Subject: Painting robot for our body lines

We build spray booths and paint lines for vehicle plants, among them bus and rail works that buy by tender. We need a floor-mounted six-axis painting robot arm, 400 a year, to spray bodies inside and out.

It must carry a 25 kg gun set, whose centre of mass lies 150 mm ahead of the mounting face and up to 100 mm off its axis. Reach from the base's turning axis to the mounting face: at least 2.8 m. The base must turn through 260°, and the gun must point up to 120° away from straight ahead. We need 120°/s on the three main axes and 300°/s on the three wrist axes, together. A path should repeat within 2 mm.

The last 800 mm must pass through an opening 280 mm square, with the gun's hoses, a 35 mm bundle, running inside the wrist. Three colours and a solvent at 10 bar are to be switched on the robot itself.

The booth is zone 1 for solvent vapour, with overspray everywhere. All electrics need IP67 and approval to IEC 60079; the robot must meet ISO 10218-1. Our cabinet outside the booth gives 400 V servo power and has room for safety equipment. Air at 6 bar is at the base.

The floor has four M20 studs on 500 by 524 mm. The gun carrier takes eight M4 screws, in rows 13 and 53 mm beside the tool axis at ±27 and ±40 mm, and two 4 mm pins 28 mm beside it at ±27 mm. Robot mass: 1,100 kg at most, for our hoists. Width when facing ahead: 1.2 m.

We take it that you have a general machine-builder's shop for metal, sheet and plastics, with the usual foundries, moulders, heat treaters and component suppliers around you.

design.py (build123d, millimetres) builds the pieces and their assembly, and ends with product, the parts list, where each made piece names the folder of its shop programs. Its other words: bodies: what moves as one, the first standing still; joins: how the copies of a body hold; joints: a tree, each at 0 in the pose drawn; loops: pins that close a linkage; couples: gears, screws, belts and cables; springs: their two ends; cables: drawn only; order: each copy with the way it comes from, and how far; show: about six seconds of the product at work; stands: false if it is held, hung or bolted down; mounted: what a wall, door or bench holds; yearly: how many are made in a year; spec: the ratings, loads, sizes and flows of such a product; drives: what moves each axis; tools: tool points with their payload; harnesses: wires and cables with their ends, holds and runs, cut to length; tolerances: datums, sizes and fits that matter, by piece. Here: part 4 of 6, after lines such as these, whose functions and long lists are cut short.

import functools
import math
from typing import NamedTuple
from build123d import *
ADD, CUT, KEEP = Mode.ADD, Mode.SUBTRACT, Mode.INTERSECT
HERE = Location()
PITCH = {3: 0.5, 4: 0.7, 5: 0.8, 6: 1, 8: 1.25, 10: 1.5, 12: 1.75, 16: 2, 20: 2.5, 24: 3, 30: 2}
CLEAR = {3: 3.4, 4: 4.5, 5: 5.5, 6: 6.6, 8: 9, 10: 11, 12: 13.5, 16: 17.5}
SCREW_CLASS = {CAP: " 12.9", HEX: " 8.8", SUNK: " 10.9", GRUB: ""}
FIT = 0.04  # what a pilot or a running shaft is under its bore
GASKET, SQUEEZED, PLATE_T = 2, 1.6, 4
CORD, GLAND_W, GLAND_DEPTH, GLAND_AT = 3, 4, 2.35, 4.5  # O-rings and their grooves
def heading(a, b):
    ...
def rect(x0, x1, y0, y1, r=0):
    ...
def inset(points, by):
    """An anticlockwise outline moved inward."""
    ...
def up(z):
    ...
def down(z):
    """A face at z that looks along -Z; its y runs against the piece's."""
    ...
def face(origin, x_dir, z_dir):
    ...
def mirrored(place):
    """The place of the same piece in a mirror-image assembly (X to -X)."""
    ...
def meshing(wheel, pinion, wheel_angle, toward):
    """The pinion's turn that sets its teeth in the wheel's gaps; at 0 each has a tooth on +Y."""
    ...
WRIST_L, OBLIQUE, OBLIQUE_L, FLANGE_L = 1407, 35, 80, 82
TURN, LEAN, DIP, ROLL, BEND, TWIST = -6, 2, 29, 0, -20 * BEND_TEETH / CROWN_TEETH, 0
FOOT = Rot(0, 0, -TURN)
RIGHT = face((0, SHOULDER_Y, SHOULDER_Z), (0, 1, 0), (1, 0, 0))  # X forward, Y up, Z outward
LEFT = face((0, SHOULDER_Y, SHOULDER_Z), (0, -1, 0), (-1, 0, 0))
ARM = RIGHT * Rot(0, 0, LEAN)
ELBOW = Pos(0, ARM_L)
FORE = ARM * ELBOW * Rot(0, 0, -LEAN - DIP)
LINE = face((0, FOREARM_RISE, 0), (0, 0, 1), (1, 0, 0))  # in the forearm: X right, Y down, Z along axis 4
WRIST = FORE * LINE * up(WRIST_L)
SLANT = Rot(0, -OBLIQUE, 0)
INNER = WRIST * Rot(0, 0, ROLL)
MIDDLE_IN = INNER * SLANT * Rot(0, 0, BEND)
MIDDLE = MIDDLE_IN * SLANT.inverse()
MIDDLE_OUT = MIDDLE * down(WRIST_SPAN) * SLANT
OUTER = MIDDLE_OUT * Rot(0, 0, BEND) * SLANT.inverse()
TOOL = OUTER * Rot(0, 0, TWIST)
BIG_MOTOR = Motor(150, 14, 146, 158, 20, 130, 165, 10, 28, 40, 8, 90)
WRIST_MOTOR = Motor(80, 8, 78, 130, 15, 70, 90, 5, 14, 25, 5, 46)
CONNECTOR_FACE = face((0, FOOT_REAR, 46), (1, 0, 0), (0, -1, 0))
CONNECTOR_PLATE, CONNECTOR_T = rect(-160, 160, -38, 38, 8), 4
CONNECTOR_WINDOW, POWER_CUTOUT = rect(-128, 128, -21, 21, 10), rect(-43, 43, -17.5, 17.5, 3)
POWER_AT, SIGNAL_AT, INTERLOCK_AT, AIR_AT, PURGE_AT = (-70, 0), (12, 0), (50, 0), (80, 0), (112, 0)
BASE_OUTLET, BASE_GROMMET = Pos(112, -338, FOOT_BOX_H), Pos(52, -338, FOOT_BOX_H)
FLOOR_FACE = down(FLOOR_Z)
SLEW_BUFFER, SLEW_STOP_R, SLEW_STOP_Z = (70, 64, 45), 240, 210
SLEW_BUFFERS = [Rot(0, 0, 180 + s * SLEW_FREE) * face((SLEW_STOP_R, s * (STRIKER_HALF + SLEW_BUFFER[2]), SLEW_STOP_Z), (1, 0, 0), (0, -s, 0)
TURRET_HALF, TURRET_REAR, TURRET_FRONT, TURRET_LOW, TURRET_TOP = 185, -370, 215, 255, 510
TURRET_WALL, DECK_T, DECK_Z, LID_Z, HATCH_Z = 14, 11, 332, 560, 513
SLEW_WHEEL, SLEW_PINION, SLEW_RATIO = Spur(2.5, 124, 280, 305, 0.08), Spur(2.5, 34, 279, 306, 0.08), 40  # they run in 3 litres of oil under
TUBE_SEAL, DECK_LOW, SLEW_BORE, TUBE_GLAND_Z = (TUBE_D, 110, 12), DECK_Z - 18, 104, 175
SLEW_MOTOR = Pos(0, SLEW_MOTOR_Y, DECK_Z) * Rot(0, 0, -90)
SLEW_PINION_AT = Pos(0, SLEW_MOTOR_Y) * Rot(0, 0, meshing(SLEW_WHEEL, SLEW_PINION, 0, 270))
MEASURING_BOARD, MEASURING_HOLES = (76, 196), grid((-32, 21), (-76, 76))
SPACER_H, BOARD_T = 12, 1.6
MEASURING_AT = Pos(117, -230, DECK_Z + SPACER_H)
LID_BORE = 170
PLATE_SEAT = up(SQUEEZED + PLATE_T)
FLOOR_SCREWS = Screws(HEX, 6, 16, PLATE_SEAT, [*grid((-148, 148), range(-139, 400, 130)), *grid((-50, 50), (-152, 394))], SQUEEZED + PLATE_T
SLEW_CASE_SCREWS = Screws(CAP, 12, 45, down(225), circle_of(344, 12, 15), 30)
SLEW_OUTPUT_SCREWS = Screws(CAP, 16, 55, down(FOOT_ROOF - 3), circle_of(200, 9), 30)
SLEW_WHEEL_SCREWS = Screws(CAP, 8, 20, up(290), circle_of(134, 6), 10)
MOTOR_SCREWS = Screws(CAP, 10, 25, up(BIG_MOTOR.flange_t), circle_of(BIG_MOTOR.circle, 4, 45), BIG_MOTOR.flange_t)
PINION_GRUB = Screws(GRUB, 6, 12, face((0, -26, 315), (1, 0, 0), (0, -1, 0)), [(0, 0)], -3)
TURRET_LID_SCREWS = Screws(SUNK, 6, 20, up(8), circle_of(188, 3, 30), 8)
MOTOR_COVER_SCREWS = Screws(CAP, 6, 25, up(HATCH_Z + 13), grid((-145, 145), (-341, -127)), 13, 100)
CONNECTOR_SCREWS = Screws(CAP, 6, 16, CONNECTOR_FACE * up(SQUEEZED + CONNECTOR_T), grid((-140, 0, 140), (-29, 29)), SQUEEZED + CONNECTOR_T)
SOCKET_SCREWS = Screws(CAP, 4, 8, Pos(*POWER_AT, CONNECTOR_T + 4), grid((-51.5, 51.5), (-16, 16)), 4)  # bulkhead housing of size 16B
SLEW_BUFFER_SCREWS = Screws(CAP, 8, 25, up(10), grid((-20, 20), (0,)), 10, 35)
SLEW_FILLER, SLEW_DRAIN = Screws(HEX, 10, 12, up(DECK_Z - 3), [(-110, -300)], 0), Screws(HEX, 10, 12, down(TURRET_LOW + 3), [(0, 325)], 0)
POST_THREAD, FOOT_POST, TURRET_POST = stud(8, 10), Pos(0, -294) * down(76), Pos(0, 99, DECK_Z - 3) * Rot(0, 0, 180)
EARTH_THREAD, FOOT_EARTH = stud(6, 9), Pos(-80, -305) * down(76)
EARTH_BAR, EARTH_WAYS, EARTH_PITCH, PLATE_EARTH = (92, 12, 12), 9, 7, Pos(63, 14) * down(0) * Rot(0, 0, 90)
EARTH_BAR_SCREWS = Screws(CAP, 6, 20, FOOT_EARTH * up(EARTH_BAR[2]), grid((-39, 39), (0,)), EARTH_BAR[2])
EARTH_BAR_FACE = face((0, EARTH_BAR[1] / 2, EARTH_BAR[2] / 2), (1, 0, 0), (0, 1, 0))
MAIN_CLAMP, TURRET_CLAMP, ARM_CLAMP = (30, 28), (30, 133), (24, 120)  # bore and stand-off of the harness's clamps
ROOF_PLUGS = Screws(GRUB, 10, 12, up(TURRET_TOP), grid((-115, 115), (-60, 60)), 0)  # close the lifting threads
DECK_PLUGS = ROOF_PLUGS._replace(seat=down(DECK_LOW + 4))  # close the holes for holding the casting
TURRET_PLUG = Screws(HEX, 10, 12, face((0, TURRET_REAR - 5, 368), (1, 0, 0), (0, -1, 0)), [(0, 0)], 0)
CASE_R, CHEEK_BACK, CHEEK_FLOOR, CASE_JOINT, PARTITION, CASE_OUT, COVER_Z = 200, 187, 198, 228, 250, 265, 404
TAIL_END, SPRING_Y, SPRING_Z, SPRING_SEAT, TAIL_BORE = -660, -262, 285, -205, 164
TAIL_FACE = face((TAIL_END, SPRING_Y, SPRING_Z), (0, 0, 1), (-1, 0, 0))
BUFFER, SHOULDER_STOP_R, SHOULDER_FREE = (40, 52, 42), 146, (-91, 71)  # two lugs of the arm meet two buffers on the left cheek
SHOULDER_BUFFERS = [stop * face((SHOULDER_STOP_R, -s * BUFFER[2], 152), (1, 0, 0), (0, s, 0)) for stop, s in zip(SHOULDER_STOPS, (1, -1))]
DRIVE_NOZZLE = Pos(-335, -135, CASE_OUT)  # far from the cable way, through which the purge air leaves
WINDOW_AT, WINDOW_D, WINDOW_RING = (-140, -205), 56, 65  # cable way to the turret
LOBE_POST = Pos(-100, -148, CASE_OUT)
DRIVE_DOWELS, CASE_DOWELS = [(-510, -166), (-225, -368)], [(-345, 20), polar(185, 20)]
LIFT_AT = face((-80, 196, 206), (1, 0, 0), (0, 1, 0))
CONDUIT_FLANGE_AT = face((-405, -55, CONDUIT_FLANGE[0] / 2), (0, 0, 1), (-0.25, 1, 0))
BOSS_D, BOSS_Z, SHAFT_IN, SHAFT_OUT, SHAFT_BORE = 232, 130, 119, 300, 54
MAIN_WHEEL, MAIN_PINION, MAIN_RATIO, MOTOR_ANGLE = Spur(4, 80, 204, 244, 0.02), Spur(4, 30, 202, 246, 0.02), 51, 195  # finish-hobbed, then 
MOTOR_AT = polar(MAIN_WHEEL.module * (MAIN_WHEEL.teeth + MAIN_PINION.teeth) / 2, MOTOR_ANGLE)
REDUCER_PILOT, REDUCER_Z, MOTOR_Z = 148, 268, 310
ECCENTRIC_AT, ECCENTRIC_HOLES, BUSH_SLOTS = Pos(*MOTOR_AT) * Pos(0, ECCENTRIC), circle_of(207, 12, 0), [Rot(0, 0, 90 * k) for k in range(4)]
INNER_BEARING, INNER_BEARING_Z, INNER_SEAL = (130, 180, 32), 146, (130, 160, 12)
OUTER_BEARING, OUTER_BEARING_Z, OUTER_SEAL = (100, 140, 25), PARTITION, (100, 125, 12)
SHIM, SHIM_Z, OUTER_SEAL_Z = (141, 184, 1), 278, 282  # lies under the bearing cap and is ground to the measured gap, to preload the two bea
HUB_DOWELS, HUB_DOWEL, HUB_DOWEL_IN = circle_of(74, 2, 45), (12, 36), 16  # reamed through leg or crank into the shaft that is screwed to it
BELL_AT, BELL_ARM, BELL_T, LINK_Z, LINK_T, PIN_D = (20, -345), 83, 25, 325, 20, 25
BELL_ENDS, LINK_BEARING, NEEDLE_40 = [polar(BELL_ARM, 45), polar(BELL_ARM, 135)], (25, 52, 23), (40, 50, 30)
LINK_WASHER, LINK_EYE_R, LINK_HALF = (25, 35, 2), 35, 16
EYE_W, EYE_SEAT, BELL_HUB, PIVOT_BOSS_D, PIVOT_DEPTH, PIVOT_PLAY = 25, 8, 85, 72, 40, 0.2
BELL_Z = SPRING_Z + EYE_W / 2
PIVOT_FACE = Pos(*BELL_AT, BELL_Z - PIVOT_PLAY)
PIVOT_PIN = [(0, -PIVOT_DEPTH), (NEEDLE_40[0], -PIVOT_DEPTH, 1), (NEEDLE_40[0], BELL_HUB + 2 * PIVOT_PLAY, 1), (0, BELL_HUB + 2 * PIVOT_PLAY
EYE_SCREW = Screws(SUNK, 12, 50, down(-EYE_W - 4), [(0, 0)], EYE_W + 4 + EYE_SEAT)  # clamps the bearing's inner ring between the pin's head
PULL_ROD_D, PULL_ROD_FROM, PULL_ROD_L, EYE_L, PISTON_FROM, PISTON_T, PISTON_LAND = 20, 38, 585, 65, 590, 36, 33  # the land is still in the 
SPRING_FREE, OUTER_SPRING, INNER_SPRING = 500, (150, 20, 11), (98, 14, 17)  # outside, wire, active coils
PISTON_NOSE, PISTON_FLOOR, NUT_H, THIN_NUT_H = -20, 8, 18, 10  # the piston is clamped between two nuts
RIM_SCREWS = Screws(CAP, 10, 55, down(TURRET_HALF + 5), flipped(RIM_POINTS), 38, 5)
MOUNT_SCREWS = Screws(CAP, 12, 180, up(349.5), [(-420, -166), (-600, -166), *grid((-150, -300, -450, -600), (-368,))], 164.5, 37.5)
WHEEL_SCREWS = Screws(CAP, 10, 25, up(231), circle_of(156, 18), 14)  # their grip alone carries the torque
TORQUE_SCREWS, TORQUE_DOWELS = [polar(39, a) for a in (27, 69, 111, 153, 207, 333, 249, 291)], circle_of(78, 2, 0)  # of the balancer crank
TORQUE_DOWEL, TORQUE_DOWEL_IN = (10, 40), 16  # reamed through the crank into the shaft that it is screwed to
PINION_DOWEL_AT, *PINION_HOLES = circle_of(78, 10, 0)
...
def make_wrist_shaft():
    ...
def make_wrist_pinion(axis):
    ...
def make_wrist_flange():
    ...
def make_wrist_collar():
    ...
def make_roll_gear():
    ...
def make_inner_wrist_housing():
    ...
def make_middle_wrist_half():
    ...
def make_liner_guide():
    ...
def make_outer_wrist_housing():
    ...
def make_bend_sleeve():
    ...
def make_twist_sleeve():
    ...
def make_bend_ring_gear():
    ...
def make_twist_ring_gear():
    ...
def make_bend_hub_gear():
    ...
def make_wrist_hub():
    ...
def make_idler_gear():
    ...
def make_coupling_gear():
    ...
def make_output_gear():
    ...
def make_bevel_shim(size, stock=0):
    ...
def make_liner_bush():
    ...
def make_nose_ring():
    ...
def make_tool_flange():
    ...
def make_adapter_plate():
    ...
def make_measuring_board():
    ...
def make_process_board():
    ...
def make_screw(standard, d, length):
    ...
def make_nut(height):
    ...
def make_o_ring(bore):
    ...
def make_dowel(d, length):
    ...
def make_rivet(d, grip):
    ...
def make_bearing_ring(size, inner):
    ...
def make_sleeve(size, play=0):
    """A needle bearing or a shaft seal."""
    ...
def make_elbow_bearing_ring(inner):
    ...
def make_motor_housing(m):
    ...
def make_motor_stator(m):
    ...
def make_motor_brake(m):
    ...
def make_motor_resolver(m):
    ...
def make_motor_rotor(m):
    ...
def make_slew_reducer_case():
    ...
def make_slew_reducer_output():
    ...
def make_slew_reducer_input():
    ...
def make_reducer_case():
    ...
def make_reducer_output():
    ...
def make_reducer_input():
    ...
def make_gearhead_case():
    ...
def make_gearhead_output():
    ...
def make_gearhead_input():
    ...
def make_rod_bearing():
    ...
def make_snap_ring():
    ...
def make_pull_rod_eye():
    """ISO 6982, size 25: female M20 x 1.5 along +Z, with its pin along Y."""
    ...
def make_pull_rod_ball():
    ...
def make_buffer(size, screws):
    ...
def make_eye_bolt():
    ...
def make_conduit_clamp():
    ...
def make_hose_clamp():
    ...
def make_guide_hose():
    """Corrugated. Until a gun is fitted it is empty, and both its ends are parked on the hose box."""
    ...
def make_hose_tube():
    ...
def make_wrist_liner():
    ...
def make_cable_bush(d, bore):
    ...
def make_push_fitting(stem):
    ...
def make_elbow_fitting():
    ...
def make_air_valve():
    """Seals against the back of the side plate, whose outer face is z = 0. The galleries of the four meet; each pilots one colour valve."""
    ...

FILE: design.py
def make_blanking_plug():
    with BuildPart() as plug:
        turned([(0, -10), (6, -10, 0.5), (6, 0), (9, 0), (9, 3, 0.5), (0, 3)])
    return plug.part


def make_colour_valve():
    """Paint enters at the nose and leaves at the waist, while pilot air at the head lifts the needle."""
    with BuildPart() as valve:
        turned([(0, -54), (PAINT_WAY, -54, 1), (PAINT_WAY, -44), (6, -44), (6, -CARTRIDGE_THREAD.length), (12, -CARTRIDGE_THREAD.length), (12, 0), (16, 0), (16, 18, 1), (12, 18), (12, 23), (0, 23)])
        hexagon(17, 0, 10)
        rounds(6, 10, 23, mode=CUT)
        rounds(3.5, -54, -PAINT_GALLERY, mode=CUT)
        rounds(3.2, -4, 4, on=up(-PAINT_GALLERY) * Rot(0, 90, 0), mode=CUT)
    return valve.part


def make_paint_regulator():
    """Paint enters from above; the hose from its outlet comes with the gun."""
    with BuildPart() as regulator:
        slab(rect(-22, 22, -36, 36, 8), 0, 8)
        turned([(0, 8), (44, 8), (44, 40, 3), (20, 40), (20, 48, 1), (0, 48)])
        rounds(14, -24, 24, on=REGULATOR_PORTS)
        rounds(6, -24, 24, on=REGULATOR_PORTS, mode=CUT)
        rounds(CLEAR[4], 0, 8, REGULATOR_SCREWS.points, mode=CUT)
    return regulator.part


def make_purge_nozzle(restrictor, branch=False):
    with BuildPart() as nozzle:
        turned([(0, -NOZZLE_THREAD.length), (6, -NOZZLE_THREAD.length), (6, 0), (12, 0), (12, 23), (0, 23)])
        hexagon(13, 0, 8)
        if branch:
            rounds(10, -12, 0, on=NOZZLE_BRANCH)
            rounds(6, -14, 0, on=NOZZLE_BRANCH, mode=CUT)
        rounds(6, 10, 23, mode=CUT)
        rounds(restrictor, 4, 10, mode=CUT)
        rounds(3, -8, 8, on=up(4) * Rot(90, 0, 0), mode=CUT)
    return nozzle.part


def make_pressure_switch():
    """The purge air leaves through its relief valve and orifice; one contact proves the room's pressure, the other the flow."""
    with BuildPart() as switch:
        turned([(0, -SWITCH_THREAD.length), (24, -SWITCH_THREAD.length), (24, 8), (46, 8), (46, 40, 2), (0, 40)])
        hexagon(32, 0, 8)
        rounds(16, -SWITCH_THREAD.length, 40, mode=CUT)
    return switch.part


def make_spacer():
    with BuildPart() as spacer:
        hexagon(5.5, 0, SPACER_H)
        rounds(3, -4, 0)
        rounds(3, SPACER_H - 7, SPACER_H, mode=CUT)
    return spacer.part


def make_cable_clamp(bore, height):
    eye = up(height) * Rot(90, 0, 0)
    with BuildPart() as clamp:
        hexagon(13, 0, height)
        rounds(POST_THREAD.d, -POST_THREAD.length, 0)
        rounds(bore + 8, -8, 8, on=eye)
        rounds(bore, -8, 8, on=eye, mode=CUT)
    return clamp.part


def make_earth_stud():
    with BuildPart() as earth:
        rounds(EARTH_THREAD.d, -EARTH_THREAD.length, 14)
        hexagon(10, 0, 5)
        rounds(11, 6, 6.7)  # toothed washer
        hexagon(10, 6.7, 11.7)
    return earth.part


def make_earth_bar():
    length, width, height = EARTH_BAR
    with BuildPart() as bar:
        slab(rect(-length / 2, length / 2, -width / 2, width / 2), 0, height)
        rounds(4.5, -9, 0, [((k - (EARTH_WAYS - 1) / 2) * EARTH_PITCH, 0) for k in range(EARTH_WAYS)], EARTH_BAR_FACE, CUT)
        rounds(CLEAR[6], 0, height, EARTH_BAR_SCREWS.points, mode=CUT)
    return bar.part


def make_power_socket():
    with BuildPart() as socket:
        slab(rect(-56.5, 56.5, -21.5, 21.5, 4), 0, 4)
        slab(rect(-46.5, 46.5, -21.5, 21.5, 4), 4, 28)
        slab(inset(POWER_CUTOUT, 0.5), -14, 0)
        slab(POWER_CUTOUT, 10, 28, mode=CUT)
        rounds(CLEAR[4], 0, 4, SOCKET_SCREWS.points, mode=CUT)
    return socket.part


def make_bulkhead(d, length, passage=0):
    """A round socket or air coupling, which its nut holds in the connector plate."""
    with BuildPart() as socket:
        turned([(passage, -14), (d, -14, 0.5), (d, length, 1), (d - 6, length), (d - 6, 8), (passage, 8)])
        hexagon(d + 5, 0, 5)
        if passage:
            rounds(passage, 0, 5, mode=CUT)
    return socket.part


def make_bulkhead_nut(d):
    with BuildPart() as nut:
        hexagon(d + 5, -CONNECTOR_T - 5, -CONNECTOR_T)
        rounds(d, -20, 0, mode=CUT)
    return nut.part


# ---------------------------------------------------------------- where the pieces stand
def on_side(axis, place=HERE):
    """A place in the drive of axis 2 (left) or 3 (right)."""
    return LEFT * mirrored(place) if axis == 2 else RIGHT * place


def both_sides(place=HERE):
    return [on_side(axis, place) for axis in (2, 3)]


def each(frames, place=HERE):
    return [frame * place for frame in frames]


SHAFTS = [on_side(axis, Rot(0, 0, turn)) for axis, turn in SHAFT_TURN.items()]
LEG_HUB, CRANK_HUB = ARM.inverse() * SHAFTS[0], LOW_CRANK.inverse() * SHAFTS[1]
PINIONS = [on_side(axis, Pos(*MOTOR_AT) * Rot(0, 0, meshing(MAIN_WHEEL, MAIN_PINION, turn, MOTOR_ANGLE))) for axis, turn in SHAFT_TURN.items()]
REDUCERS, TAILS = both_sides(Pos(*MOTOR_AT)), both_sides(TAIL_FACE)
BIG_MOTORS, BIG_ROTORS = [SLEW_MOTOR, *each(REDUCERS, up(MOTOR_Z))], [SLEW_PINION_AT * up(DECK_Z), *each(PINIONS, up(MOTOR_Z))]
LINKS = [on_side(axis, Pos(*pin, LINK_Z + LINK_WASHER[2] + (LINK_BEARING[2] - LINK_T) / 2) * Rot(0, 0, heading(low, pin) - 90)) for axis, (pin, low, *_) in BALANCER.items()]
LINK_EYES = [on_side(axis, Pos(*pin, LINK_Z)) for axis, pins in BALANCER.items() for pin in pins[:2]]
BELL_PIVOTS = both_sides(PIVOT_FACE)
BELLS = [on_side(axis, Pos(*BELL_AT, BELL_Z) * Rot(0, 0, pins[-1])) for axis, pins in BALANCER.items()]
EYE_PINS = [on_side(axis, Pos(*pins[2], BELL_Z)) for axis, pins in BALANCER.items()] + each(LINK_EYES, down(0))
PULL_RODS = [on_side(axis, Pos(*eye, SPRING_Z) * Rot(0, 0, heading(eye, piston)) * face((0, 0, 0), (0, 1, 0), (1, 0, 0))) for axis, (_, _, eye, piston, _) in BALANCER.items()]
SPRING_SEATS = each(both_sides(TAIL_FACE * up(TAIL_END - SPRING_SEAT)), Rot(0, 0, 135))
CRANK_SIDES = [LOW_CRANK * LOW_SIDE, FORE * HIGH_SIDE]
PROCESS_PLATE, FOREARM = ARM * PLATE_FACE, FORE * LINE
CLAMPS = [ARM * TOP_CLAMP, ARM * LOW_CLAMP]
VALVE_END = PROCESS_PLATE * Pos(*VALVES[0]) * GALLERY * down(-VALVE_PITCH / 2)

SPACERS = [*(MEASURING_AT * Pos(*p, -SPACER_H) for p in MEASURING_HOLES), *(ARM * PROCESS_AT * Pos(*p, -SPACER_H) for p in PROCESS_HOLES)]
RING_TURN = {4: ROLL, 5: ROLL + BEND * BEND_CROWN.teeth / BEND_PINION.teeth, 6: ROLL - TWIST}
RINGS = {axis: WRIST * Rot(0, 0, turn) for axis, turn in RING_TURN.items()}
GEARHEADS = [FOREARM * Pos(*at) for at in SHAFT_AT.values()]
WRIST_SHAFTS = [place * Rot(0, 0, meshing(RING_GEAR[axis], WRIST_PINION[axis], RING_TURN[axis], SHAFT_ANGLE[axis])) for axis, place in zip(SHAFT_AT, GEARHEADS)]
WRIST_MOTORS, WRIST_ROTORS = each(GEARHEADS, WRIST_MOTOR_FACE), each(WRIST_SHAFTS, WRIST_MOTOR_FACE)
OBLIQUES, HALVES = [INNER * SLANT, OUTER * SLANT], [MIDDLE_IN, MIDDLE_OUT]
WRIST_BEARINGS = [WRIST * up(-96), *each(OBLIQUES, up(8))]
DRIVE_PINS = [RINGS[axis] * Rot(0, 0, a) * face((r, 0, z), (0, 1, 0), (1, 0, 0)) for axis, (r, z) in ((5, BEND_PIN_AT), (6, TWIST_PIN_AT)) for a in (0, 180)]
CONNECTORS, FLOOR = FOOT * CONNECTOR_FACE * up(SQUEEZED), FOOT * FLOOR_FACE
CONDUIT_CLAMP, EARTHS = RIGHT * LIFT_AT, [CONNECTORS * PLATE_EARTH, ARM * ARM_EARTH]
BUSHES = [ARM * LEG_BUSH, ARM * SHOULDER_BUSH, ARM * ARM_BUSH, FORE * ELBOW_BUSH]
BUFFERS = [ARM * REAR_BUFFER, ARM * FRONT_BUFFER, *(on_side(2, place * Rot(0, 0, 90)) for place in SHOULDER_BUFFERS)]
FOOT_BUFFERS = [FOOT * place for place in SLEW_BUFFERS]
OUTLETS, GROMMETS = [ARM * ARM_OUTLET, FOOT * BASE_OUTLET], [ARM * ARM_GROMMET, FOOT * BASE_GROMMET]

FASTENERS = {name: (screws, screws.places(*frames)) for name, (screws, *frames) in {
    "Slew wheel screw": (SLEW_WHEEL_SCREWS,), "Slew case screw": (SLEW_CASE_SCREWS,), "Slew output screw": (SLEW_OUTPUT_SCREWS, FOOT),
    "Earth bar screw": (EARTH_BAR_SCREWS, FOOT), "Floor plate screw": (FLOOR_SCREWS, FLOOR), "Connector plate screw": (CONNECTOR_SCREWS, FOOT), "Socket screw": (SOCKET_SCREWS, CONNECTORS), "Pinion set screw": (PINION_GRUB, SLEW_PINION_AT),
    "Motor screw": (MOTOR_SCREWS, *BIG_MOTORS), "Turret lid screw": (TURRET_LID_SCREWS, up(LID_Z)), "Motor cover screw": (MOTOR_COVER_SCREWS,), "Turret plug": (TURRET_PLUG,), "Roof plug": (ROOF_PLUGS,),
    "Wheel screw": (WHEEL_SCREWS, *SHAFTS), "Pinion screw": (PINION_SCREWS, *PINIONS), "Reducer screw": (REDUCER_SCREWS, *REDUCERS),
    "Balancer crank screw": (CRANK_SCREWS, SHAFTS[0]), "Elbow balancer screw": (SHORT_CRANK_SCREWS, SHAFTS[1]), "Eye pin screw": (EYE_SCREW, *EYE_PINS),
    "Leg screw": (LEG_SCREWS, SHAFTS[0]), "Lower crank screw": (HUB_SCREWS, SHAFTS[1]),
    "Bell crank screw": (PIVOT_SCREW, *BELL_PIVOTS), "End cap screw": (CAP_SCREWS, *TAILS), "End cap plug": (CAP_PLUG, *TAILS),
    "Elbow ring screw": (ELBOW_RING_SCREWS, ARM * ELBOW), "Hood front screw": (HOOD_FRONT_SCREWS, ARM), "Hood rear screw": (HOOD_REAR_SCREWS, ARM),
    "Bearing cap screw": (BEARING_CAP_SCREWS, *both_sides()), "Crank plate screw": (CRANK_PLATE_SCREWS, *CRANK_SIDES), "Ear screw": (EAR_SCREWS, FORE),
    "Drum screw": (DRUM_SCREWS, ARM * ELBOW * up(DRUM_OUT)), "Bracket screw": (BRACKET_SCREWS, ARM), "Spare stop screw": (SPARE_STOP_SCREWS, ARM), "Blanking screw": (SKIN_SCREWS, ARM * REAR_FACE),
    "Buffer screw": (BUFFER_SCREW, *BUFFERS), "Slew buffer screw": (SLEW_BUFFER_SCREWS, *FOOT_BUFFERS), "Slew filler plug": (SLEW_FILLER,), "Slew drain plug": (SLEW_DRAIN,), "Deck plug": (DECK_PLUGS,),
    "Splice screw": (SPLICE_SCREW, *(MIDDLE * half * place for half in (HERE, OTHER_HALF) for place in SPLICES)),
    "Front plate screw": (FRONT_SCREWS, ARM * FRONT_FACE), "Side plate screw": (SIDE_SCREWS, ARM * LEFT_FACE), "Rear plate screw": (REAR_SCREWS, ARM * REAR_FACE),
    "Sensor cover screw": (GREY_SCREWS, ARM * RIGHT_FACE), "Hose box screw": (SIDE_BOX_SCREWS, ARM * REAR_FACE), "Hose box plug": (SIDE_BOX_PLUG, ARM * REAR_FACE),
    "Clamp screw": (CLAMP_SCREWS, *CLAMPS), "Pinch screw": (PINCH_SCREW, *CLAMPS), "Changer screw": (CHANGER_SCREWS, PROCESS_PLATE), "Valve screw": (VALVE_SCREWS, *(PROCESS_PLATE * Pos(*p) for p in VALVES)),
    "Regulator screw": (REGULATOR_SCREWS, PROCESS_PLATE), "Gallery plug": (GALLERY_PLUG, *(PROCESS_PLATE * end for end in CHANGER_ENDS)), "Board screw": (BOARD_SCREW, *each(SPACERS, up(SPACER_H))),
    "Elbow cap screw": (ELBOW_CAP_SCREWS, FORE), "Gearhead screw": (GEARHEAD_SCREWS, *GEARHEADS), "Wrist motor screw": (WRIST_MOTOR_SCREWS, *WRIST_MOTORS),
    "Forearm screw": (FLANGE_SCREWS, FOREARM), "Elbow lid screw": (LID_SCREWS, FORE * LID_FACE),
    "Grease plug": (GREASE_PLUG, *(FOREARM * plug for plug in TUBE_PLUGS), *(INNER * plug for plug in INNER_PLUGS), *(MIDDLE * half * BELLY_PLUG for half in (HERE, OTHER_HALF))),
    "Box plate screw": (BOX_PLATE_SCREWS, ARM * REAR_FACE), "Wrist screw": (WRIST_SCREWS, WRIST), "Collar screw": (COLLAR_SCREWS, WRIST), "Roll screw": (ROLL_SCREWS, INNER), "Coupling gear screw": (COUPLING_SCREWS, *OBLIQUES),
    "Web screw": (WEB_SCREWS, *HALVES), "Nose screw": (NOSE_SCREWS, OUTER), "Tool flange screw": (TOOL_FLANGE_SCREWS, TOOL), "Adapter screw": (ADAPTER_SCREWS, TOOL)}.items()}
FASTENERS |= {name: (screws, [on_side(axis, place) for axis in (2, 3) for place in screws.places()])
              for name, screws in {"Gear case screw": RIM_SCREWS, "Drive screw": MOUNT_SCREWS, "Drive cover screw": COVER_SCREWS, "Oil plug": OIL_PLUGS, "Drive drain plug": DRIVE_DRAIN}.items()}


def screwed(name):
    screws, places = FASTENERS[name]
    return copies(places, make_screw(*screws[:3]))


def copies(places, piece):
    return [place * piece for place in places]


if __name__ == "__main__":
    assembly = Compound(children=[
        FOOT * make_foot(),  # Foot-1
        CONNECTORS * make_connector_plate(),  # Connector plate-1
        CONNECTORS * Pos(*POWER_AT, CONNECTOR_T) * make_power_socket(),  # Power socket-1
        CONNECTORS * Pos(*SIGNAL_AT, CONNECTOR_T) * make_bulkhead(25, 24),  # Signal socket-1
        CONNECTORS * Pos(*SIGNAL_AT, CONNECTOR_T) * make_bulkhead_nut(25),  # Signal socket nut-1
        CONNECTORS * Pos(*AIR_AT, CONNECTOR_T) * make_bulkhead(16, 22, 6),  # Air inlet-1
        CONNECTORS * Pos(*PURGE_AT, CONNECTOR_T) * make_bulkhead(16, 22, 8),  # Purge inlet-1
        CONNECTORS * Pos(*INTERLOCK_AT, CONNECTOR_T) * make_bulkhead(12, 16),  # Interlock socket-1
        CONNECTORS * Pos(*INTERLOCK_AT, CONNECTOR_T) * make_bulkhead_nut(12),  # Interlock socket nut-1
        *copies([CONNECTORS * Pos(*at, CONNECTOR_T) for at in (AIR_AT, PURGE_AT)], make_bulkhead_nut(16)),  # Inlet nut
        CONNECTORS * up(-(SQUEEZED + GASKET) / 2) * make_connector_gasket(),  # Connector gasket-1
        FLOOR * up((SQUEEZED - GASKET) / 2) * make_floor_gasket(),  # Floor gasket-1
        FLOOR * make_floor_plate(),  # Floor plate-1
        *copies(EARTHS, make_earth_stud()),  # Earth stud
        FOOT * FOOT_EARTH * make_earth_bar(),  # Earth bar-1
        CONDUIT_FLANGE_AT * make_conduit_flange(),  # Conduit flange-1
        FOOT * make_cable_tube(),  # Cable tube-1
        *copies(FOOT_BUFFERS, make_buffer(SLEW_BUFFER, SLEW_BUFFER_SCREWS)),  # Slew buffer
        up(TUBE_GLAND_Z - GLAND_AT) * make_o_ring(SLEW_BORE - 5),  # Cable tube O-ring-1
        up(DECK_LOW) * make_sleeve(TUBE_SEAL),  # Cable tube seal-1
        HERE * make_slew_reducer_case(),  # Slew reducer case-1
        HERE * make_slew_reducer_output(),  # Slew reducer output-1
        HERE * make_slew_reducer_input(),  # Slew reducer input-1
        HERE * make_slew_wheel(),  # Slew wheel-1
        SLEW_PINION_AT * make_slew_pinion(),  # Slew pinion-1
        HERE * make_turret(),  # Turret-1
        up(LID_Z) * make_turret_lid(),  # Turret lid-1
        up(LID_Z - GLAND_AT) * make_o_ring(LID_BORE - 5),  # Turret lid O-ring-1
        up(HATCH_Z + (SQUEEZED - GASKET) / 2) * make_motor_cover_gasket(),  # Motor cover gasket-1
        HERE * make_motor_cover(),  # Motor cover-1
        MEASURING_AT * make_measuring_board(),  # Measuring board-1
        *copies(SPACERS, make_spacer()),  # Spacer
        FOOT * FOOT_POST * make_cable_clamp(*MAIN_CLAMP),  # Main cable clamp-1
        TURRET_POST * make_cable_clamp(*TURRET_CLAMP),  # Turret cable clamp-1
        on_side(2, LOBE_POST) * make_cable_clamp(*ARM_CLAMP),  # Arm cable clamp-1
        *copies(BIG_MOTORS, make_motor_housing(BIG_MOTOR)),  # Main motor housing
        *copies(BIG_MOTORS, make_motor_stator(BIG_MOTOR)),  # Main motor stator
        *copies(BIG_MOTORS, make_motor_brake(BIG_MOTOR)),  # Main motor brake
        *copies(BIG_MOTORS, make_motor_resolver(BIG_MOTOR)),  # Main motor resolver
        *copies(BIG_ROTORS, make_motor_rotor(BIG_MOTOR)),  # Main motor rotor
        LEFT * make_left_cheek(),  # Left cheek-1
        RIGHT * make_right_cheek(),  # Right cheek-1
        LEFT * make_left_drive_housing(),  # Left drive housing-1
        RIGHT * make_right_drive_housing(),  # Right drive housing-1
        LEFT * make_left_drive_cover(),  # Left drive cover-1
        RIGHT * make_right_drive_cover(),  # Right drive cover-1
        *copies([RIGHT * up(s * (COVER_Z + SQUEEZED / 2) - GASKET / 2) for s in (-1, 1)], make_drive_cover_gasket()),  # Drive cover gasket
        *copies([on_side(axis, Pos(*p, TURRET_HALF - 12)) for axis in (2, 3) for p in DRIVE_DOWELS], make_dowel(16, 26)),  # Drive dowel
        *copies([on_side(axis, Pos(*p, CASE_JOINT - 10)) for axis in (2, 3) for p in CASE_DOWELS], make_dowel(8, 24)),  # Gear case dowel
        *copies(REDUCERS, make_reducer_case()),  # Reducer case
        *copies(PINIONS, make_reducer_output()),  # Reducer output
        *copies(PINIONS, make_reducer_input()),  # Reducer input
        *copies(PINIONS, make_main_pinion()),  # Main pinion
        *copies(SHAFTS, make_main_wheel()),  # Main wheel
        *copies(SHAFTS, make_main_shaft()),  # Main shaft
        *copies(both_sides(up(INNER_BEARING_Z)), make_bearing_ring(INNER_BEARING, True)),  # Inner bearing cone
        *copies(both_sides(up(INNER_BEARING_Z)), make_bearing_ring(INNER_BEARING, False)),  # Inner bearing cup
        *copies(both_sides(up(OUTER_BEARING_Z)), make_bearing_ring(OUTER_BEARING, True)),  # Outer bearing cone
        *copies(both_sides(up(OUTER_BEARING_Z)), make_bearing_ring(OUTER_BEARING, False)),  # Outer bearing cup
        *copies(both_sides(up(SHIM_Z)), make_preload_shim()),  # Preload shim
        *copies(both_sides(up(BOSS_Z + 1)), make_sleeve(INNER_SEAL)),  # Inner shaft seal
        *copies(both_sides(up(OUTER_SEAL_Z)), make_sleeve(OUTER_SEAL)),  # Outer shaft seal
        *copies(both_sides(), make_bearing_cap()),  # Bearing cap
        *copies(both_sides(ECCENTRIC_AT), make_eccentric_bush()),  # Eccentric bush
        *copies([shaft * Pos(*p) * down(SHAFT_IN + HUB_DOWEL_IN) for shaft in SHAFTS for p in HUB_DOWELS], make_dowel(*HUB_DOWEL)),  # Hub dowel
        *copies([shaft * Pos(*p, SHAFT_OUT - TORQUE_DOWEL_IN) for shaft in SHAFTS for p in TORQUE_DOWELS], make_dowel(*TORQUE_DOWEL)),  # Balancer dowel
        *copies(each(PINIONS, Pos(*PINION_DOWEL_AT) * down(MAIN_PINION.z1 + PINION_DOWEL_IN)), make_dowel(PINION_DOWEL[0] - FIT / 2, PINION_DOWEL[1])),  # Pinion dowel
        SHAFTS[0] * make_shoulder_balancer_crank(),  # Shoulder balancer crank-1
        SHAFTS[1] * make_elbow_balancer_crank(),  # Elbow balancer crank-1
        LINKS[0] * make_shoulder_balancer_link(),  # Shoulder balancer link-1
        LINKS[1] * make_elbow_balancer_link(),  # Elbow balancer link-1
        *copies(each(LINK_EYES, up(LINK_WASHER[2])), make_bearing_ring(LINK_BEARING, True)),  # Link bearing inner
        *copies(each(LINK_EYES, up(LINK_WASHER[2])), make_bearing_ring(LINK_BEARING, False)),  # Link bearing outer
        *copies(LINK_EYES, flat_ring(LINK_WASHER)),  # Link washer
        BELLS[0] * make_left_bell_crank(),  # Left bell crank-1
        BELLS[1] * make_right_bell_crank(),  # Right bell crank-1
        *copies([bell * up(z) for bell in BELLS for z in (1, BELL_HUB - NEEDLE_40[2] - 1)], make_sleeve(NEEDLE_40, FIT)),  # Bell crank bearing
        *copies(BELL_PIVOTS, make_bell_crank_pin()),  # Bell crank pin
        *copies(each(BELL_PIVOTS, up(PIVOT_PIN[-1][1])), flat_ring((17.5, 56, PIVOT_SCREW.grip))),  # Bell crank washer
        *copies(EYE_PINS, make_eye_pin()),  # Eye pin
        *copies(PULL_RODS, make_pull_rod_eye()),  # Pull rod eye
        *copies(PULL_RODS, make_pull_rod_ball()),  # Pull rod ball
        *copies(each(PULL_RODS, up(PULL_ROD_FROM)), make_pull_rod()),  # Pull rod
        *copies(each(PULL_RODS, up(PISTON_FROM)), make_spring_piston()),  # Spring piston
        *copies(each(PULL_RODS, up(PISTON_FROM + PISTON_FLOOR)), make_nut(NUT_H)),  # Piston nut
        *copies(each(PULL_RODS, up(PISTON_FROM + PISTON_NOSE - THIN_NUT_H)), make_nut(THIN_NUT_H)),  # Piston lock nut
        SPRING_SEATS[0] * make_spring(OUTER_SPRING, 2),  # Shoulder outer spring-1
        SPRING_SEATS[0] * make_spring(INNER_SPRING, 2),  # Shoulder inner spring-1

        SPRING_SEATS[1] * make_spring(OUTER_SPRING, 3),  # Elbow outer spring-1
        SPRING_SEATS[1] * make_spring(INNER_SPRING, 3),  # Elbow inner spring-1
        *copies(TAILS, make_end_cap()),  # End cap
        *copies(each(TAILS, up(-GLAND_AT)), make_o_ring(TAIL_BORE - 5)),  # End cap O-ring
        *copies(both_sides(Pos(*WINDOW_AT, TURRET_HALF + GLAND_DEPTH / 2)), make_o_ring(WINDOW_RING)),  # Cable way O-ring
        *copies(TAILS, make_cap_ring()),  # Cap ring
        *copies([on_side(2, LIFT_AT)], make_eye_bolt()),  # Eye bolt
        CONDUIT_CLAMP * make_conduit_clamp(),  # Conduit clamp-1
        ARM * make_vertical_arm(),  # Vertical arm-1
        SHAFTS[0] * down(SHAFT_IN - LEG_T) * make_leg_ring(),  # Leg ring-1
        ARM * make_crank_hood(1),  # Crank hood-1
        ARM * make_crank_hood(-1),  # Rear crank hood-1
        *copies([ARM * screws.seat for screws in (HOOD_FRONT_SCREWS, HOOD_REAR_SCREWS)], make_hood_strap()),  # Hood strap
        ARM * up(FORK_BEARING_Z) * make_bearing_ring(FORK_BEARING, True),  # Fork bearing inner-1
        ARM * up(FORK_BEARING_Z) * make_bearing_ring(FORK_BEARING, False),  # Fork bearing outer-1
        ARM * ELBOW * up(DRUM_OUT) * make_drum_cover(),  # Drum cover-1
        ARM * FRONT_FACE * make_front_plate(),  # Front plate-1
        ARM * FRONT_FACE * make_lamp_window(),  # Lamp window-1
        ARM * FRONT_FACE * PLATE_SEAT * make_sign(WARNING_PLATE, WARNING_RIVETS),  # Warning plate-1
        ARM * FRONT_FACE * PLATE_SEAT * make_sign(RATING_PLATE, RATING_RIVETS),  # Rating plate-1
        *copies([ARM * FRONT_FACE * PLATE_SEAT * Pos(*p, SIGN_T) for p in WARNING_RIVETS + RATING_RIVETS], make_rivet(RIVET_D, PLATE_T + SIGN_T)),  # Plate rivet
        ARM * LEFT_FACE * make_side_plate(),  # Side plate-1
        ARM * REAR_FACE * make_rear_plate(),  # Rear plate-1
        ARM * FRONT_FACE * up((SQUEEZED - GASKET) / 2) * make_front_gasket(),  # Front gasket-1
        ARM * LEFT_FACE * up((SQUEEZED - GASKET) / 2) * make_side_gasket(),  # Side gasket-1
        ARM * REAR_FACE * up((SQUEEZED - GASKET) / 2) * make_rear_gasket(),  # Rear gasket-1
        ARM * PROCESS_AT * make_process_board(),  # Process board-1
        *copies(OUTLETS, make_pressure_switch()),  # Pressure switch
        FORE * ELBOW_OUTLET * make_pressure_switch(),  # Elbow pressure switch-1
        ARM * ARM_NOZZLE * make_purge_nozzle(1.5, branch=True),  # Arm nozzle-1
        ARM * RIGHT_FACE * make_sensor_cover(),  # Sensor cover-1
        ARM * REAR_FACE * make_hose_box(),  # Hose box-1
        ARM * REAR_FACE * make_hose_box_plate(),  # Hose box plate-1
        ARM * REAR_FACE * make_guide_hose(),  # Guide hose-1
        *copies(CLAMPS, make_hose_clamp()),  # Hose clamp
        PROCESS_PLATE * make_colour_changer(),  # Colour changer-1
        *copies([PROCESS_PLATE * port for port in PAINT_PORTS], make_elbow_fitting()),  # Elbow fitting
        PROCESS_PLATE * PAINT_OUTLET * make_push_fitting(PORT_THREAD.length),  # Outlet fitting-1
        *copies([PROCESS_PLATE * port for port in VALVE_PORTS], make_colour_valve()),  # Colour valve
        *copies([PROCESS_PLATE * Pos(*p, -PLATE_T) for p in VALVES], make_push_fitting(8)),  # Valve fitting
        *copies([PROCESS_PLATE * Pos(*p) for p in VALVES], make_air_valve()),  # Air valve
        VALVE_END * make_blanking_plug(),  # Valve end plug-1
        PROCESS_PLATE * Pos(*REGULATOR_AT) * make_paint_regulator(),  # Paint regulator-1
        ARM * STOP * make_stop_bracket(),  # Stop bracket-1
        *copies(BUFFERS, make_buffer(BUFFER, BUFFER_SCREW)),  # Buffer
        *copies(BUSHES[:2], make_cable_bush(BUSH_D, BUSH_BORE)),  # Cable bush
        *copies(BUSHES[2:], make_cable_bush(BUSH_D, ELBOW_BUSH_BORE)),  # Elbow cable bush
        *copies(GROMMETS, make_cable_bush(GROMMET_D, 4)),  # Lead grommet
        LOW_CRANK * make_lower_crank(),  # Lower crank-1
        FORE * make_upper_crank(),  # Upper crank-1
        *copies(each(CRANK_SIDES, ON_PIN), make_crank_pin()),  # Crank pin
        *copies(CRANK_SIDES, make_crank_plate()),  # Crank plate
        *copies([side * Pos(*p) * down(LAND_Z + CRANK_PLATE_T) for side in CRANK_SIDES for p in CRANK_DOWELS], make_dowel(*CRANK_DOWEL)),  # Crank plate dowel
        *copies([ROD * Pos(*eye) for eye in ROD_EYES], make_rod_bearing()),  # Rod bearing
        *copies([ROD * Pos(*eye, ROD_RING_W / 2) for eye in ROD_EYES], make_snap_ring()),  # Rod snap ring
        ROD * make_elbow_rod(),  # Elbow rod-1
        FORE * Pos(*EAR_DOWEL_AT, EAR_DOWEL_Z) * make_dowel(*EAR_DOWEL),  # Ear dowel-1
        FORE * make_elbow_bearing_ring(True),  # Elbow bearing inner-1
        ARM * ELBOW * make_elbow_bearing_ring(False),  # Elbow bearing outer-1
        FORE * make_elbow_housing(),  # Elbow housing-1
        ARM * ELBOW * make_elbow_pin(),  # Elbow pin-1
        FORE * up(EAR_BEARING_Z) * make_bearing_ring(EAR_BEARING, True),  # Ear bearing inner-1
        FORE * up(EAR_BEARING_Z) * make_bearing_ring(EAR_BEARING, False),  # Ear bearing outer-1
        FORE * make_elbow_cap(),  # Elbow cap-1
        FORE * LID_FACE * up((SQUEEZED - GASKET) / 2) * make_elbow_lid_gasket(),  # Elbow lid gasket-1
        FORE * LID_FACE * make_elbow_lid(),  # Elbow lid-1
        FOREARM * make_motor_plate(),  # Motor plate-1
        FOREARM * ELBOW_NOZZLE * make_purge_nozzle(1),  # Purge nozzle-1
        *copies(both_sides(DRIVE_NOZZLE), make_purge_nozzle(2)),  # Drive nozzle
        FOREARM * make_hose_tube(),  # Hose tube-1
        FOREARM * PORT * up(PORT_BUSH_Z) * make_sleeve(PORT_BUSH),  # Port grommet-1
        FOREARM * up(BULKHEAD - SLEEVE_SEAL[2]) * make_sleeve(SLEEVE_SEAL),  # Twist sleeve seal-1
        *copies(each(GEARHEADS, up(WRIST_L + SHAFT_BEARING_Z)), make_bearing_ring(SHAFT_BEARING, True)),  # Shaft bearing inner
        *copies(each(GEARHEADS, up(WRIST_L + SHAFT_BEARING_Z)), make_bearing_ring(SHAFT_BEARING, False)),  # Shaft bearing outer
        FOREARM * make_forearm_tube(),  # Forearm tube-1
        *copies(WRIST_MOTORS, make_motor_housing(WRIST_MOTOR)),  # Wrist motor housing
        *copies(WRIST_MOTORS, make_motor_stator(WRIST_MOTOR)),  # Wrist motor stator
        *copies(WRIST_MOTORS, make_motor_brake(WRIST_MOTOR)),  # Wrist motor brake
        *copies(WRIST_MOTORS, make_motor_resolver(WRIST_MOTOR)),  # Wrist motor resolver
        *copies(WRIST_ROTORS, make_motor_rotor(WRIST_MOTOR)),  # Wrist motor rotor
        *copies(GEARHEADS, make_gearhead_case()),  # Gearhead case
        *copies(WRIST_SHAFTS, make_gearhead_output()),  # Gearhead output
        *copies(WRIST_ROTORS, make_gearhead_input()),  # Gearhead input
        *copies(WRIST_SHAFTS, make_shaft_coupling()),  # Shaft coupling
        *copies(WRIST_SHAFTS, make_wrist_shaft()),  # Wrist shaft
        WRIST_SHAFTS[0] * up(WRIST_L) * make_wrist_pinion(4),  # Roll pinion-1
        WRIST_SHAFTS[1] * up(WRIST_L) * make_wrist_pinion(5),  # Bend pinion-1
        WRIST_SHAFTS[2] * up(WRIST_L) * make_wrist_pinion(6),  # Twist pinion-1
        *copies([WRIST * Pos(*at, -116) for at in SHAFT_AT.values()], make_sleeve(NEEDLE_15, FIT)),  # Pinion bearing
        *copies([WRIST * Pos(*p, -124) for p in WRIST_DOWELS], make_dowel(5, 16)),  # Wrist dowel
        WRIST * make_wrist_flange(),  # Wrist flange-1
        WRIST * make_wrist_collar(),  # Wrist collar-1
        *copies(WRIST_BEARINGS, make_bearing_ring(WRIST_BEARING, True)),  # Wrist bearing inner
        *copies(WRIST_BEARINGS, make_bearing_ring(WRIST_BEARING, False)),  # Wrist bearing outer
        INNER * make_roll_gear(),  # Roll gear-1
        INNER * up(-134) * make_sleeve(NEEDLE_80, FIT),  # Bend sleeve needles-1
        INNER * make_inner_wrist_housing(),  # Inner wrist housing-1
        INNER * up(-84) * make_bearing_ring(BEND_BEARING, True),  # Bend bearing inner-1
        INNER * up(-84) * make_bearing_ring(BEND_BEARING, False),  # Bend bearing outer-1
        RINGS[5] * make_bend_sleeve(),  # Bend sleeve-1
        RINGS[5] * make_bend_ring_gear(),  # Bend ring gear-1
        RINGS[5] * up(-160) * make_sleeve(NEEDLE_60, FIT),  # Twist sleeve needles-1
        INNER * up(-53) * make_bearing_ring(TWIST_BEARING, True),  # Twist bearing inner-1
        INNER * up(-53) * make_bearing_ring(TWIST_BEARING, False),  # Twist bearing outer-1
        RINGS[6] * make_twist_sleeve(),  # Twist sleeve-1
        RINGS[6] * make_twist_ring_gear(),  # Twist ring gear-1
        *copies(DRIVE_PINS, make_dowel(*DRIVE_PIN)),  # Drive pin
        HALVES[0] * make_bend_hub_gear(),  # Bend hub gear-1
        HALVES[1] * make_wrist_hub(),  # Wrist hub-1
        *copies(OBLIQUES, make_coupling_gear()),  # Coupling gear
        *copies(HALVES, make_middle_wrist_half()),  # Middle wrist half
        *copies([MIDDLE * HALF_JOINT * Pos(*p, -HALF_DOWEL[1] / 2) for p in HALF_DOWELS], make_dowel(*HALF_DOWEL)),  # Splice dowel
        MIDDLE * HALF_JOINT * up(-GUIDE_T / 2) * make_liner_guide(),  # Liner guide-1
        MIDDLE * make_wrist_liner(),  # Wrist liner-1
        *copies(each(HALVES, up(SKIRT_Z)), make_sleeve(SKIRT_SEAL)),  # Wrist seal
        *copies(each(OBLIQUES, up(-4)), make_bearing_ring(IDLER_BEARING, True)),  # Idler bearing inner
        *copies(each(OBLIQUES, up(-4)), make_bearing_ring(IDLER_BEARING, False)),  # Idler bearing outer
        *copies(OBLIQUES, make_idler_gear()),  # Idler gear
        OUTER * make_outer_wrist_housing(),  # Outer wrist housing-1
        OUTER * up(NOSE_Z) * make_bearing_ring(FLANGE_BEARING, True),  # Flange bearing inner-1
        OUTER * up(NOSE_Z) * make_bearing_ring(FLANGE_BEARING, False),  # Flange bearing outer-1
        OUTER * make_nose_ring(),  # Nose ring-1
        TOOL * make_output_gear(),  # Output gear-1
        RINGS[5] * up(-74) * make_bevel_shim(BEND_SHIM),  # Bend shim-1
        RINGS[6] * up(-46) * make_bevel_shim(TWIST_SHIM),  # Twist shim-1
        *copies(each(OBLIQUES, up(4)), make_bevel_shim(IDLER_SHIM)),  # Idler shim
        TOOL * up(-58) * make_bevel_shim(OUTPUT_SHIM),  # Output shim-1
        *copies([RINGS[6], TOOL], make_liner_bush()),  # Liner bush
        TOOL * make_tool_flange(),  # Tool flange-1
        TOOL * Pos(*ADAPTER_DOWEL, -FLANGE_L - 8) * make_dowel(5, 16),  # Adapter dowel-1
        TOOL * make_adapter_plate(),  # Adapter plate-1
        *copies([TOOL * Pos(*p, -FLANGE_L - ADAPTER_T - 7) for p in GUN_PINS], make_dowel(*GUN_PIN)),  # Gun pin
        *screwed("Slew wheel screw"),  # Slew wheel screw
        *screwed("Slew case screw"),  # Slew case screw
        *screwed("Slew output screw"),  # Slew output screw
        *screwed("Floor plate screw"),  # Floor plate screw
        *screwed("Earth bar screw"),  # Earth bar screw
        *screwed("Connector plate screw"),  # Connector plate screw
        *screwed("Socket screw"),  # Socket screw
        *screwed("Pinion set screw"),  # Pinion set screw
        *screwed("Motor screw"),  # Motor screw
        *screwed("Turret lid screw"),  # Turret lid screw
        *screwed("Motor cover screw"),  # Motor cover screw
        *screwed("Turret plug"),  # Turret plug
        *screwed("Roof plug"),  # Roof plug
        *screwed("Wheel screw"),  # Wheel screw
        *screwed("Pinion screw"),  # Pinion screw
        *screwed("Reducer screw"),  # Reducer screw
        *screwed("Balancer crank screw"),  # Balancer crank screw
        *screwed("Elbow balancer screw"),  # Elbow balancer screw
        *screwed("Eye pin screw"),  # Eye pin screw
        *screwed("Leg screw"),  # Leg screw
        *screwed("Lower crank screw"),  # Lower crank screw
        *screwed("Bell crank screw"),  # Bell crank screw
        *screwed("End cap screw"),  # End cap screw
        *screwed("End cap plug"),  # End cap plug
        *screwed("Elbow ring screw"),  # Elbow ring screw
        *screwed("Hood front screw"),  # Hood front screw
        *screwed("Hood rear screw"),  # Hood rear screw
        *screwed("Bearing cap screw"),  # Bearing cap screw
        *screwed("Slew buffer screw"),  # Slew buffer screw
        *screwed("Deck plug"),  # Deck plug
        *screwed("Slew filler plug"),  # Slew filler plug
        *screwed("Slew drain plug"),  # Slew drain plug
        *screwed("Crank plate screw"),  # Crank plate screw
        *screwed("Ear screw"),  # Ear screw
        *screwed("Drum screw"),  # Drum screw
        *screwed("Bracket screw"),  # Bracket screw
        *screwed("Spare stop screw"),  # Spare stop screw
        *screwed("Blanking screw"),  # Blanking screw
        *screwed("Buffer screw"),  # Buffer screw
        *screwed("Front plate screw"),  # Front plate screw
        *screwed("Side plate screw"),  # Side plate screw
        *screwed("Rear plate screw"),  # Rear plate screw
        *screwed("Sensor cover screw"),  # Sensor cover screw
        *screwed("Hose box screw"),  # Hose box screw
        *screwed("Hose box plug"),  # Hose box plug
        *screwed("Clamp screw"),  # Clamp screw
        *screwed("Pinch screw"),  # Pinch screw
        *screwed("Changer screw"),  # Changer screw
        *screwed("Valve screw"),  # Valve screw
        *screwed("Regulator screw"),  # Regulator screw
        *screwed("Gallery plug"),  # Gallery plug
        *screwed("Board screw"),  # Board screw
        *screwed("Elbow cap screw"),  # Elbow cap screw
        *screwed("Gearhead screw"),  # Gearhead screw
        *screwed("Wrist motor screw"),  # Wrist motor screw
        *screwed("Forearm screw"),  # Forearm screw
        *screwed("Elbow lid screw"),  # Elbow lid screw
        *screwed("Wrist screw"),  # Wrist screw
        *screwed("Collar screw"),  # Collar screw
        *screwed("Roll screw"),  # Roll screw
        *screwed("Coupling gear screw"),  # Coupling gear screw
        *screwed("Web screw"),  # Web screw
        *screwed("Nose screw"),  # Nose screw
        *screwed("Tool flange screw"),  # Tool flange screw
        *screwed("Adapter screw"),  # Adapter screw
        *screwed("Gear case screw"),  # Gear case screw
        *screwed("Drive screw"),  # Drive screw
        *screwed("Drive cover screw"),  # Drive cover screw
        *screwed("Oil plug"),  # Oil plug
        *screwed("Splice screw"),  # Splice screw
        *screwed("Grease plug"),  # Grease plug
        *screwed("Box plate screw"),  # Box plate screw
        *screwed("Drive drain plug"),  # Drive drain plug
    ])


# ---------------------------------------------------------------- the product
def spot(frame, *point):
    return [round(v, 3) for v in (frame * Pos(*point or (0, 0))).position]


def way(frame, x=0, y=0, z=1):
    return [round(v, 6) for v in (frame * Pos(x, y, z)).position - frame.position]


def numbered(name, first, last):
    return [f"{name}-{k}" for k in range(first, last + 1)]


def female(screws, *frames):
    return [{"male": False, "d": screws.d, "pitch": PITCH[screws.d], "from": spot(place, 0, 0, -screws.grip), "to": spot(place, 0, 0, -screws.thread_end)} for place in screws.places(*frames)]


def thread(male, d, z0, z1, on=HERE, pitch=0):
    return [{"male": male, "d": d, "pitch": pitch or PITCH[d], "from": spot(on, 0, 0, z0), "to": spot(on, 0, 0, z1)}]


def made(material, finish, *names):
    return {name: {"folder": name.lower().replace(" ", "_"), "material": material, "finish": finish} for name in names}


def bought(name, grams, finish="steel", material="alloy steel 42CrMo4", **more):
    return {"bought": name, "grams": grams, "finish": finish, "material": material, **more}


def bearing(name, kind, size, grams, rings=("inner", "outer"), finish="steel"):
    return {f"{name} {ring}": bought(f"{kind} {size[0]} x {size[1]} x {size[2]}", grams / 2, finish, "bearing steel 100Cr6") for ring in rings}


def needles(size, grams):
    return bought(f"drawn-cup needle bearing {size[0]} x {size[1]} x {size[2]}", grams, material="bearing steel 100Cr6")


MOTOR_PARTS = {"housing": ("black paint", "aluminium A356"), "stator": ("copper", "copper"), "brake": ("steel", "steel C45"), "resolver": ("copper", "copper"), "rotor": ("steel", "steel C45")}
REDUCER_PARTS = ("case", "output", "input")


def motor(name, kind, grams):
    return {f"{name} {part}": bought(kind, g, *MOTOR_PARTS[part]) for part, g in zip(MOTOR_PARTS, grams)}


def reducer(name, kind, grams, threads, finish):
    return {f"{name} {part}": bought(kind, g, finish if part == "case" else "steel", threads=t) for part, g, t in zip(REDUCER_PARTS, grams, threads)}


ORANGE, BLACK, OLIVE = "#f2662b paint", "#22242b paint", "#6f7a55 paint"
# The springs load the rod end from one side for life, behind a sealed cover, so it is lined and needs no grease
ROD_END = "maintenance-free PTFE-lined rod end bearing ISO 6982, C 120 kN, bore 25, female M20 x 1.5 with clamp screws"
IRON, CAST_AL, SHEET_AL, BAR_AL, GEAR_STEEL, STEEL = "ductile iron", "aluminium A356", "aluminium 5052-H32", "aluminium 6061-T6", "alloy steel 42CrMo4", "steel C45"
NITRIDING_STEEL = "nitriding steel 31CrMoV9"
PIECES = {
    **made(IRON, OLIVE, "Foot"),
    **made(IRON, ORANGE, "Turret", "Left cheek", "Right cheek", "Left drive housing", "Right drive housing"),
    **made(CAST_AL, ORANGE, "Motor cover", "Left drive cover", "Right drive cover", "Elbow housing", "Elbow lid", "Forearm tube"),
    **made(CAST_AL, BLACK, "Vertical arm", "Crank hood", "Rear crank hood", "Hose box"),
    **made(CAST_AL, "#77736e paint", "Sensor cover"),
    **made(CAST_AL, OLIVE, "Inner wrist housing", "Middle wrist half", "Outer wrist housing"),
    **made(SHEET_AL, BLACK, "Front plate", "Side plate", "Rear plate", "Drum cover", "Connector plate", "Floor plate"),
    **made(BAR_AL, ORANGE, "Turret lid", "End cap", "Motor plate", "Wrist flange"),
    **made(BAR_AL, BLACK, "Wrist collar", "Stop bracket"),
    **made(BAR_AL, OLIVE, "Nose ring", "Cap ring"),
    **made(BAR_AL, "aluminium", "Adapter plate"),
    **made(SHEET_AL, "aluminium", "Conduit flange", "Warning plate", "Rating plate"),
    **made(GEAR_STEEL, "steel", "Slew wheel", "Slew pinion", "Main shaft", "Bend ring gear", "Twist ring gear",
           "Wrist hub", "Eye pin", "Elbow pin", "Crank pin", "Pull rod", "Shaft coupling"),
    **made(NITRIDING_STEEL, "steel", "Main wheel", "Main pinion", "Bend hub gear", "Idler gear", "Output gear"), **made(NITRIDING_STEEL, "blackened steel", "Coupling gear"),
    **made("case-hardening steel 16MnCr5", "steel", "Roll pinion", "Bend pinion", "Twist pinion", "Roll gear", "Bend sleeve", "Twist sleeve", "Bell crank pin"),
    **made(GEAR_STEEL, "blackened steel", "Lower crank", "Upper crank", "Crank plate", "Left bell crank", "Right bell crank"), **made(GEAR_STEEL, BLACK, "Elbow rod"),
    **made(STEEL, "blackened steel", "Shoulder balancer crank", "Elbow balancer crank", "Shoulder balancer link", "Elbow balancer link", "Spring piston", "Leg ring", "Tool flange"),
    **made("steel DC01", "steel", "Preload shim", "Bend shim", "Twist shim", "Idler shim", "Output shim"),
    **made("steel DC01", BLACK, "Hood strap"),
    **made(STEEL, "steel", "Cable tube", "Bearing cap", "Eccentric bush"),
    **made(BAR_AL, ORANGE, "Elbow cap"),
    **made("structural steel S355", "steel", "Wrist shaft"), **made("phosphor bronze", "bronze", "Liner bush"),
    **made("spring steel", "blackened steel", "Shoulder outer spring", "Shoulder inner spring", "Elbow outer spring", "Elbow inner spring"),
    **made("rubber NBR", "black rubber", "Floor gasket", "Connector gasket", "Motor cover gasket", "Drive cover gasket", "Front gasket", "Side gasket", "Rear gasket", "Elbow lid gasket"),
    **made("acetal (POM)", "black plastic", "Colour changer", "Hose box plate"),  # the static-dissipative grade, filled with carbon
    **made("acetal (POM)", "white plastic", "Liner guide"),
    **made("acrylic", "clear", "Lamp window"),
    **made("FR4", "green", "Measuring board", "Process board"),
    **{name: {"bought": f"{s.standard} M{s.d}x{s.length}{SCREW_CLASS[s.standard]}"} for name, (s, _) in FASTENERS.items()},
    **{f"{name} dowel": bought(f"hardened dowel pin ISO 8734, {d} m6 x {length}", grams, material="bearing steel 100Cr6")
       for name, (d, length), grams in (("Balancer", TORQUE_DOWEL, 24), ("Crank plate", CRANK_DOWEL, 50))},
    "Pinion dowel": bought("hardened dowel pin DIN 6325, {} h6 x {}".format(*PINION_DOWEL), 32, material="bearing steel 100Cr6"),
    "Gallery plug": {"bought": "ISO4026 M10x16", "finish": "stainless steel", "material": "stainless steel 316"},
    **{name: {"bought": f"ISO2338 {size}"} for name, size in {"Drive dowel": "16x26", "Gear case dowel": "8x24", "Wrist dowel": "5x16", "Adapter dowel": "5x16", "Drive pin": "6x12",
                                                              "Hub dowel": "12x36", "Ear dowel": "16x70", "Splice dowel": "6x16", "Gun pin": "4x16"}.items()},
    "Earth stud": bought("earthing stud M6 with toothed washer and nut", 12, "brass", "brass C360", threads=thread(True, 6, 0, -EARTH_THREAD.length)),
    "Earth bar": bought(f"earth terminal bar, {EARTH_WAYS} screw terminals to 6 mm2", 95, "brass", "brass C360"),
    **{f"{name} O-ring": {"bought": f"ORING {bore}x{CORD}"} for name, bore in (("Turret lid", LID_BORE - 5), ("End cap", TAIL_BORE - 5), ("Cable way", WINDOW_RING), ("Cable tube", SLEW_BORE - 5))},
    "Piston nut": {"bought": "ISO4032 M20"}, "Piston lock nut": {"bought": "ISO4035 M20"}, "Plate rivet": {"bought": f"RIVET {RIVET_D}x{PLATE_T + SIGN_T}"},
    **motor("Main motor", "AC servo motor 400 V 4.5 kW, 15 N m, 42 N m peak, 3400 rpm, with 24 V brake, resolver, PTC and shaft seal", (2600, 7400, 1900, 250, 4600)),
    **motor("Wrist motor", "AC servo motor 400 V 1 kW, 3.3 N m, 9 N m peak, 4500 rpm, with 24 V brake, resolver and PTC", (520, 1020, 380, 40, 900)),
    **reducer("Slew reducer", f"hollow cycloidal reducer {SLEW_RATIO}:1 with main bearings, 1960 N m", (19000, 31000, 1700), ([], female(SLEW_OUTPUT_SCREWS, FOOT), female(SLEW_WHEEL_SCREWS)), ORANGE),
    **reducer("Reducer", f"cycloidal reducer {MAIN_RATIO}:1 with output bearings, 780 N m", (4800, 3800, 350), (female(MOTOR_SCREWS, up(MOTOR_Z)), female(PINION_SCREWS), []), "black paint"),
    **reducer("Gearhead", f"planetary gearbox {GEARHEAD_RATIO}:1, size 80, splined shaft DIN 5480 W16 x 1", (1500, 450, 180), (female(GEARHEAD_SCREWS) + female(WRIST_MOTOR_SCREWS, WRIST_MOTOR_FACE), [], []), "aluminium"),
    **bearing("Inner bearing", "taper roller bearing 32926,", INNER_BEARING, 2400, ("cone", "cup")),
    **bearing("Outer bearing", "taper roller bearing 32920,", OUTER_BEARING, 1150, ("cone", "cup")),
    **bearing("Elbow bearing", "sealed flanged crossed-roller bearing, 18 mm rollers, C0 260 kN, made to order,", ELBOW_BEARING, 8600, finish="blackened steel"),
    **bearing("Fork bearing", "full-complement roller bearing NCF2928 with sealing washers, C0 390 kN,", FORK_BEARING, 2400),
    **bearing("Ear bearing", "full-complement roller bearing NCF3007 with sealing washers, C0 55 kN,", EAR_BEARING, 260),

    **bearing("Link bearing", "sealed spherical roller bearing BS2-2205-2RS, C0 44 kN,", LINK_BEARING, 260),
    **bearing("Shaft bearing", "ball bearing 61905-2RS,", SHAFT_BEARING, 42),
    **bearing("Wrist bearing", "sealed thin crossed-roller bearing", WRIST_BEARING, 190),
    **bearing("Idler bearing", "thin crossed-roller bearing", IDLER_BEARING, 150),
    **bearing("Flange bearing", "sealed thin crossed-roller bearing", FLANGE_BEARING, 110),
    **bearing("Bend bearing", "ball bearing 61816,", BEND_BEARING, 150),
    **bearing("Twist bearing", "ball bearing 61712,", TWIST_BEARING, 65),
    "Bell crank bearing": bought("needle roller bearing NK 40/30, C0 90 kN, 40 x 50 x 30", 125, material="bearing steel 100Cr6"), "Pinion bearing": needles(NEEDLE_15, 11),
    "Bend sleeve needles": bought("needle roller and cage bearing 80 x 88 x 20", 105, material="bearing steel 100Cr6"), "Twist sleeve needles": needles(NEEDLE_60, 81),
    "Inner shaft seal": bought("radial shaft seal 130 x 160 x 12", 120, "black rubber", "rubber FKM"),
    "Outer shaft seal": bought("radial shaft seal 100 x 125 x 12", 80, "black rubber", "rubber FKM"),
    "Cable tube seal": bought("radial shaft seal 90 x 110 x 12", 60, "black rubber", "rubber FKM"),
    "Twist sleeve seal": bought("radial shaft seal 60 x 72 x 8", 18, "black rubber", "rubber FKM"),
    "Wrist seal": bought("rotary lip seal 157 x 165 x 4", 14, "black rubber", "rubber FKM"),
    "Wrist liner": bought("corrugated hose liner 44 x 250 with smooth cuffs", 75, "black plastic", "TPU", tube=LINER[1], flexible=True),
    "Hose tube": bought("smooth-bore hose guide 54 x 830", 420, "black plastic", "TPU", tube=HOSE_TUBE[1], flexible=True),
    "Port grommet": bought("sealing grommet 82 x 54", 50, "black rubber", "rubber NBR"),
    "Link washer": bought("support washer DIN 988, 25 x 35 x 2", 7),
    "Bell crank washer": bought("large washer ISO 7094, 17.5 x 56 x 5", 87, "zinc steel", STEEL),
    "Pull rod eye": bought(ROD_END, 370, threads=thread(False, 20, EYE_L, PULL_ROD_FROM - 2, pitch=1.5)), "Pull rod ball": bought(ROD_END, 60),
    "Rod bearing": bought("sealed PTFE-lined spherical plain bearing GE35-UK-2RS, C 224 kN, tilts 6 degrees, 35 x 55 x 25", 230, material="bearing steel 100Cr6"),
    "Rod snap ring": bought("snap ring for bores SB 55", 4, material="spring steel", flexible=True),
    "Buffer": bought("polyurethane buffer 40 x 52 x 42", 95, "#b5301f plastic", "TPU"),
    "Slew buffer": bought("polyurethane buffer 70 x 64 x 45", 230, "black plastic", "TPU"),
    "Eye bolt": bought("eye bolt DIN 580 M12", 180, "zinc steel", STEEL, threads=thread(True, 12, 0, -16)),
    "Conduit clamp": bought("conduit holder 54, M12 stud", 420, "aluminium", BAR_AL, threads=thread(True, 12, 0, -16)),
    "Hose clamp": bought("static-dissipative flanged conduit clamp 72", 230, "black plastic", "PA6", threads=female(PINCH_SCREW)),
    "Guide hose": bought("static-dissipative corrugated hose guide 72 x 1100", 520, "#7d7f55 plastic", "TPU", tube=HOSE_D, flexible=True),
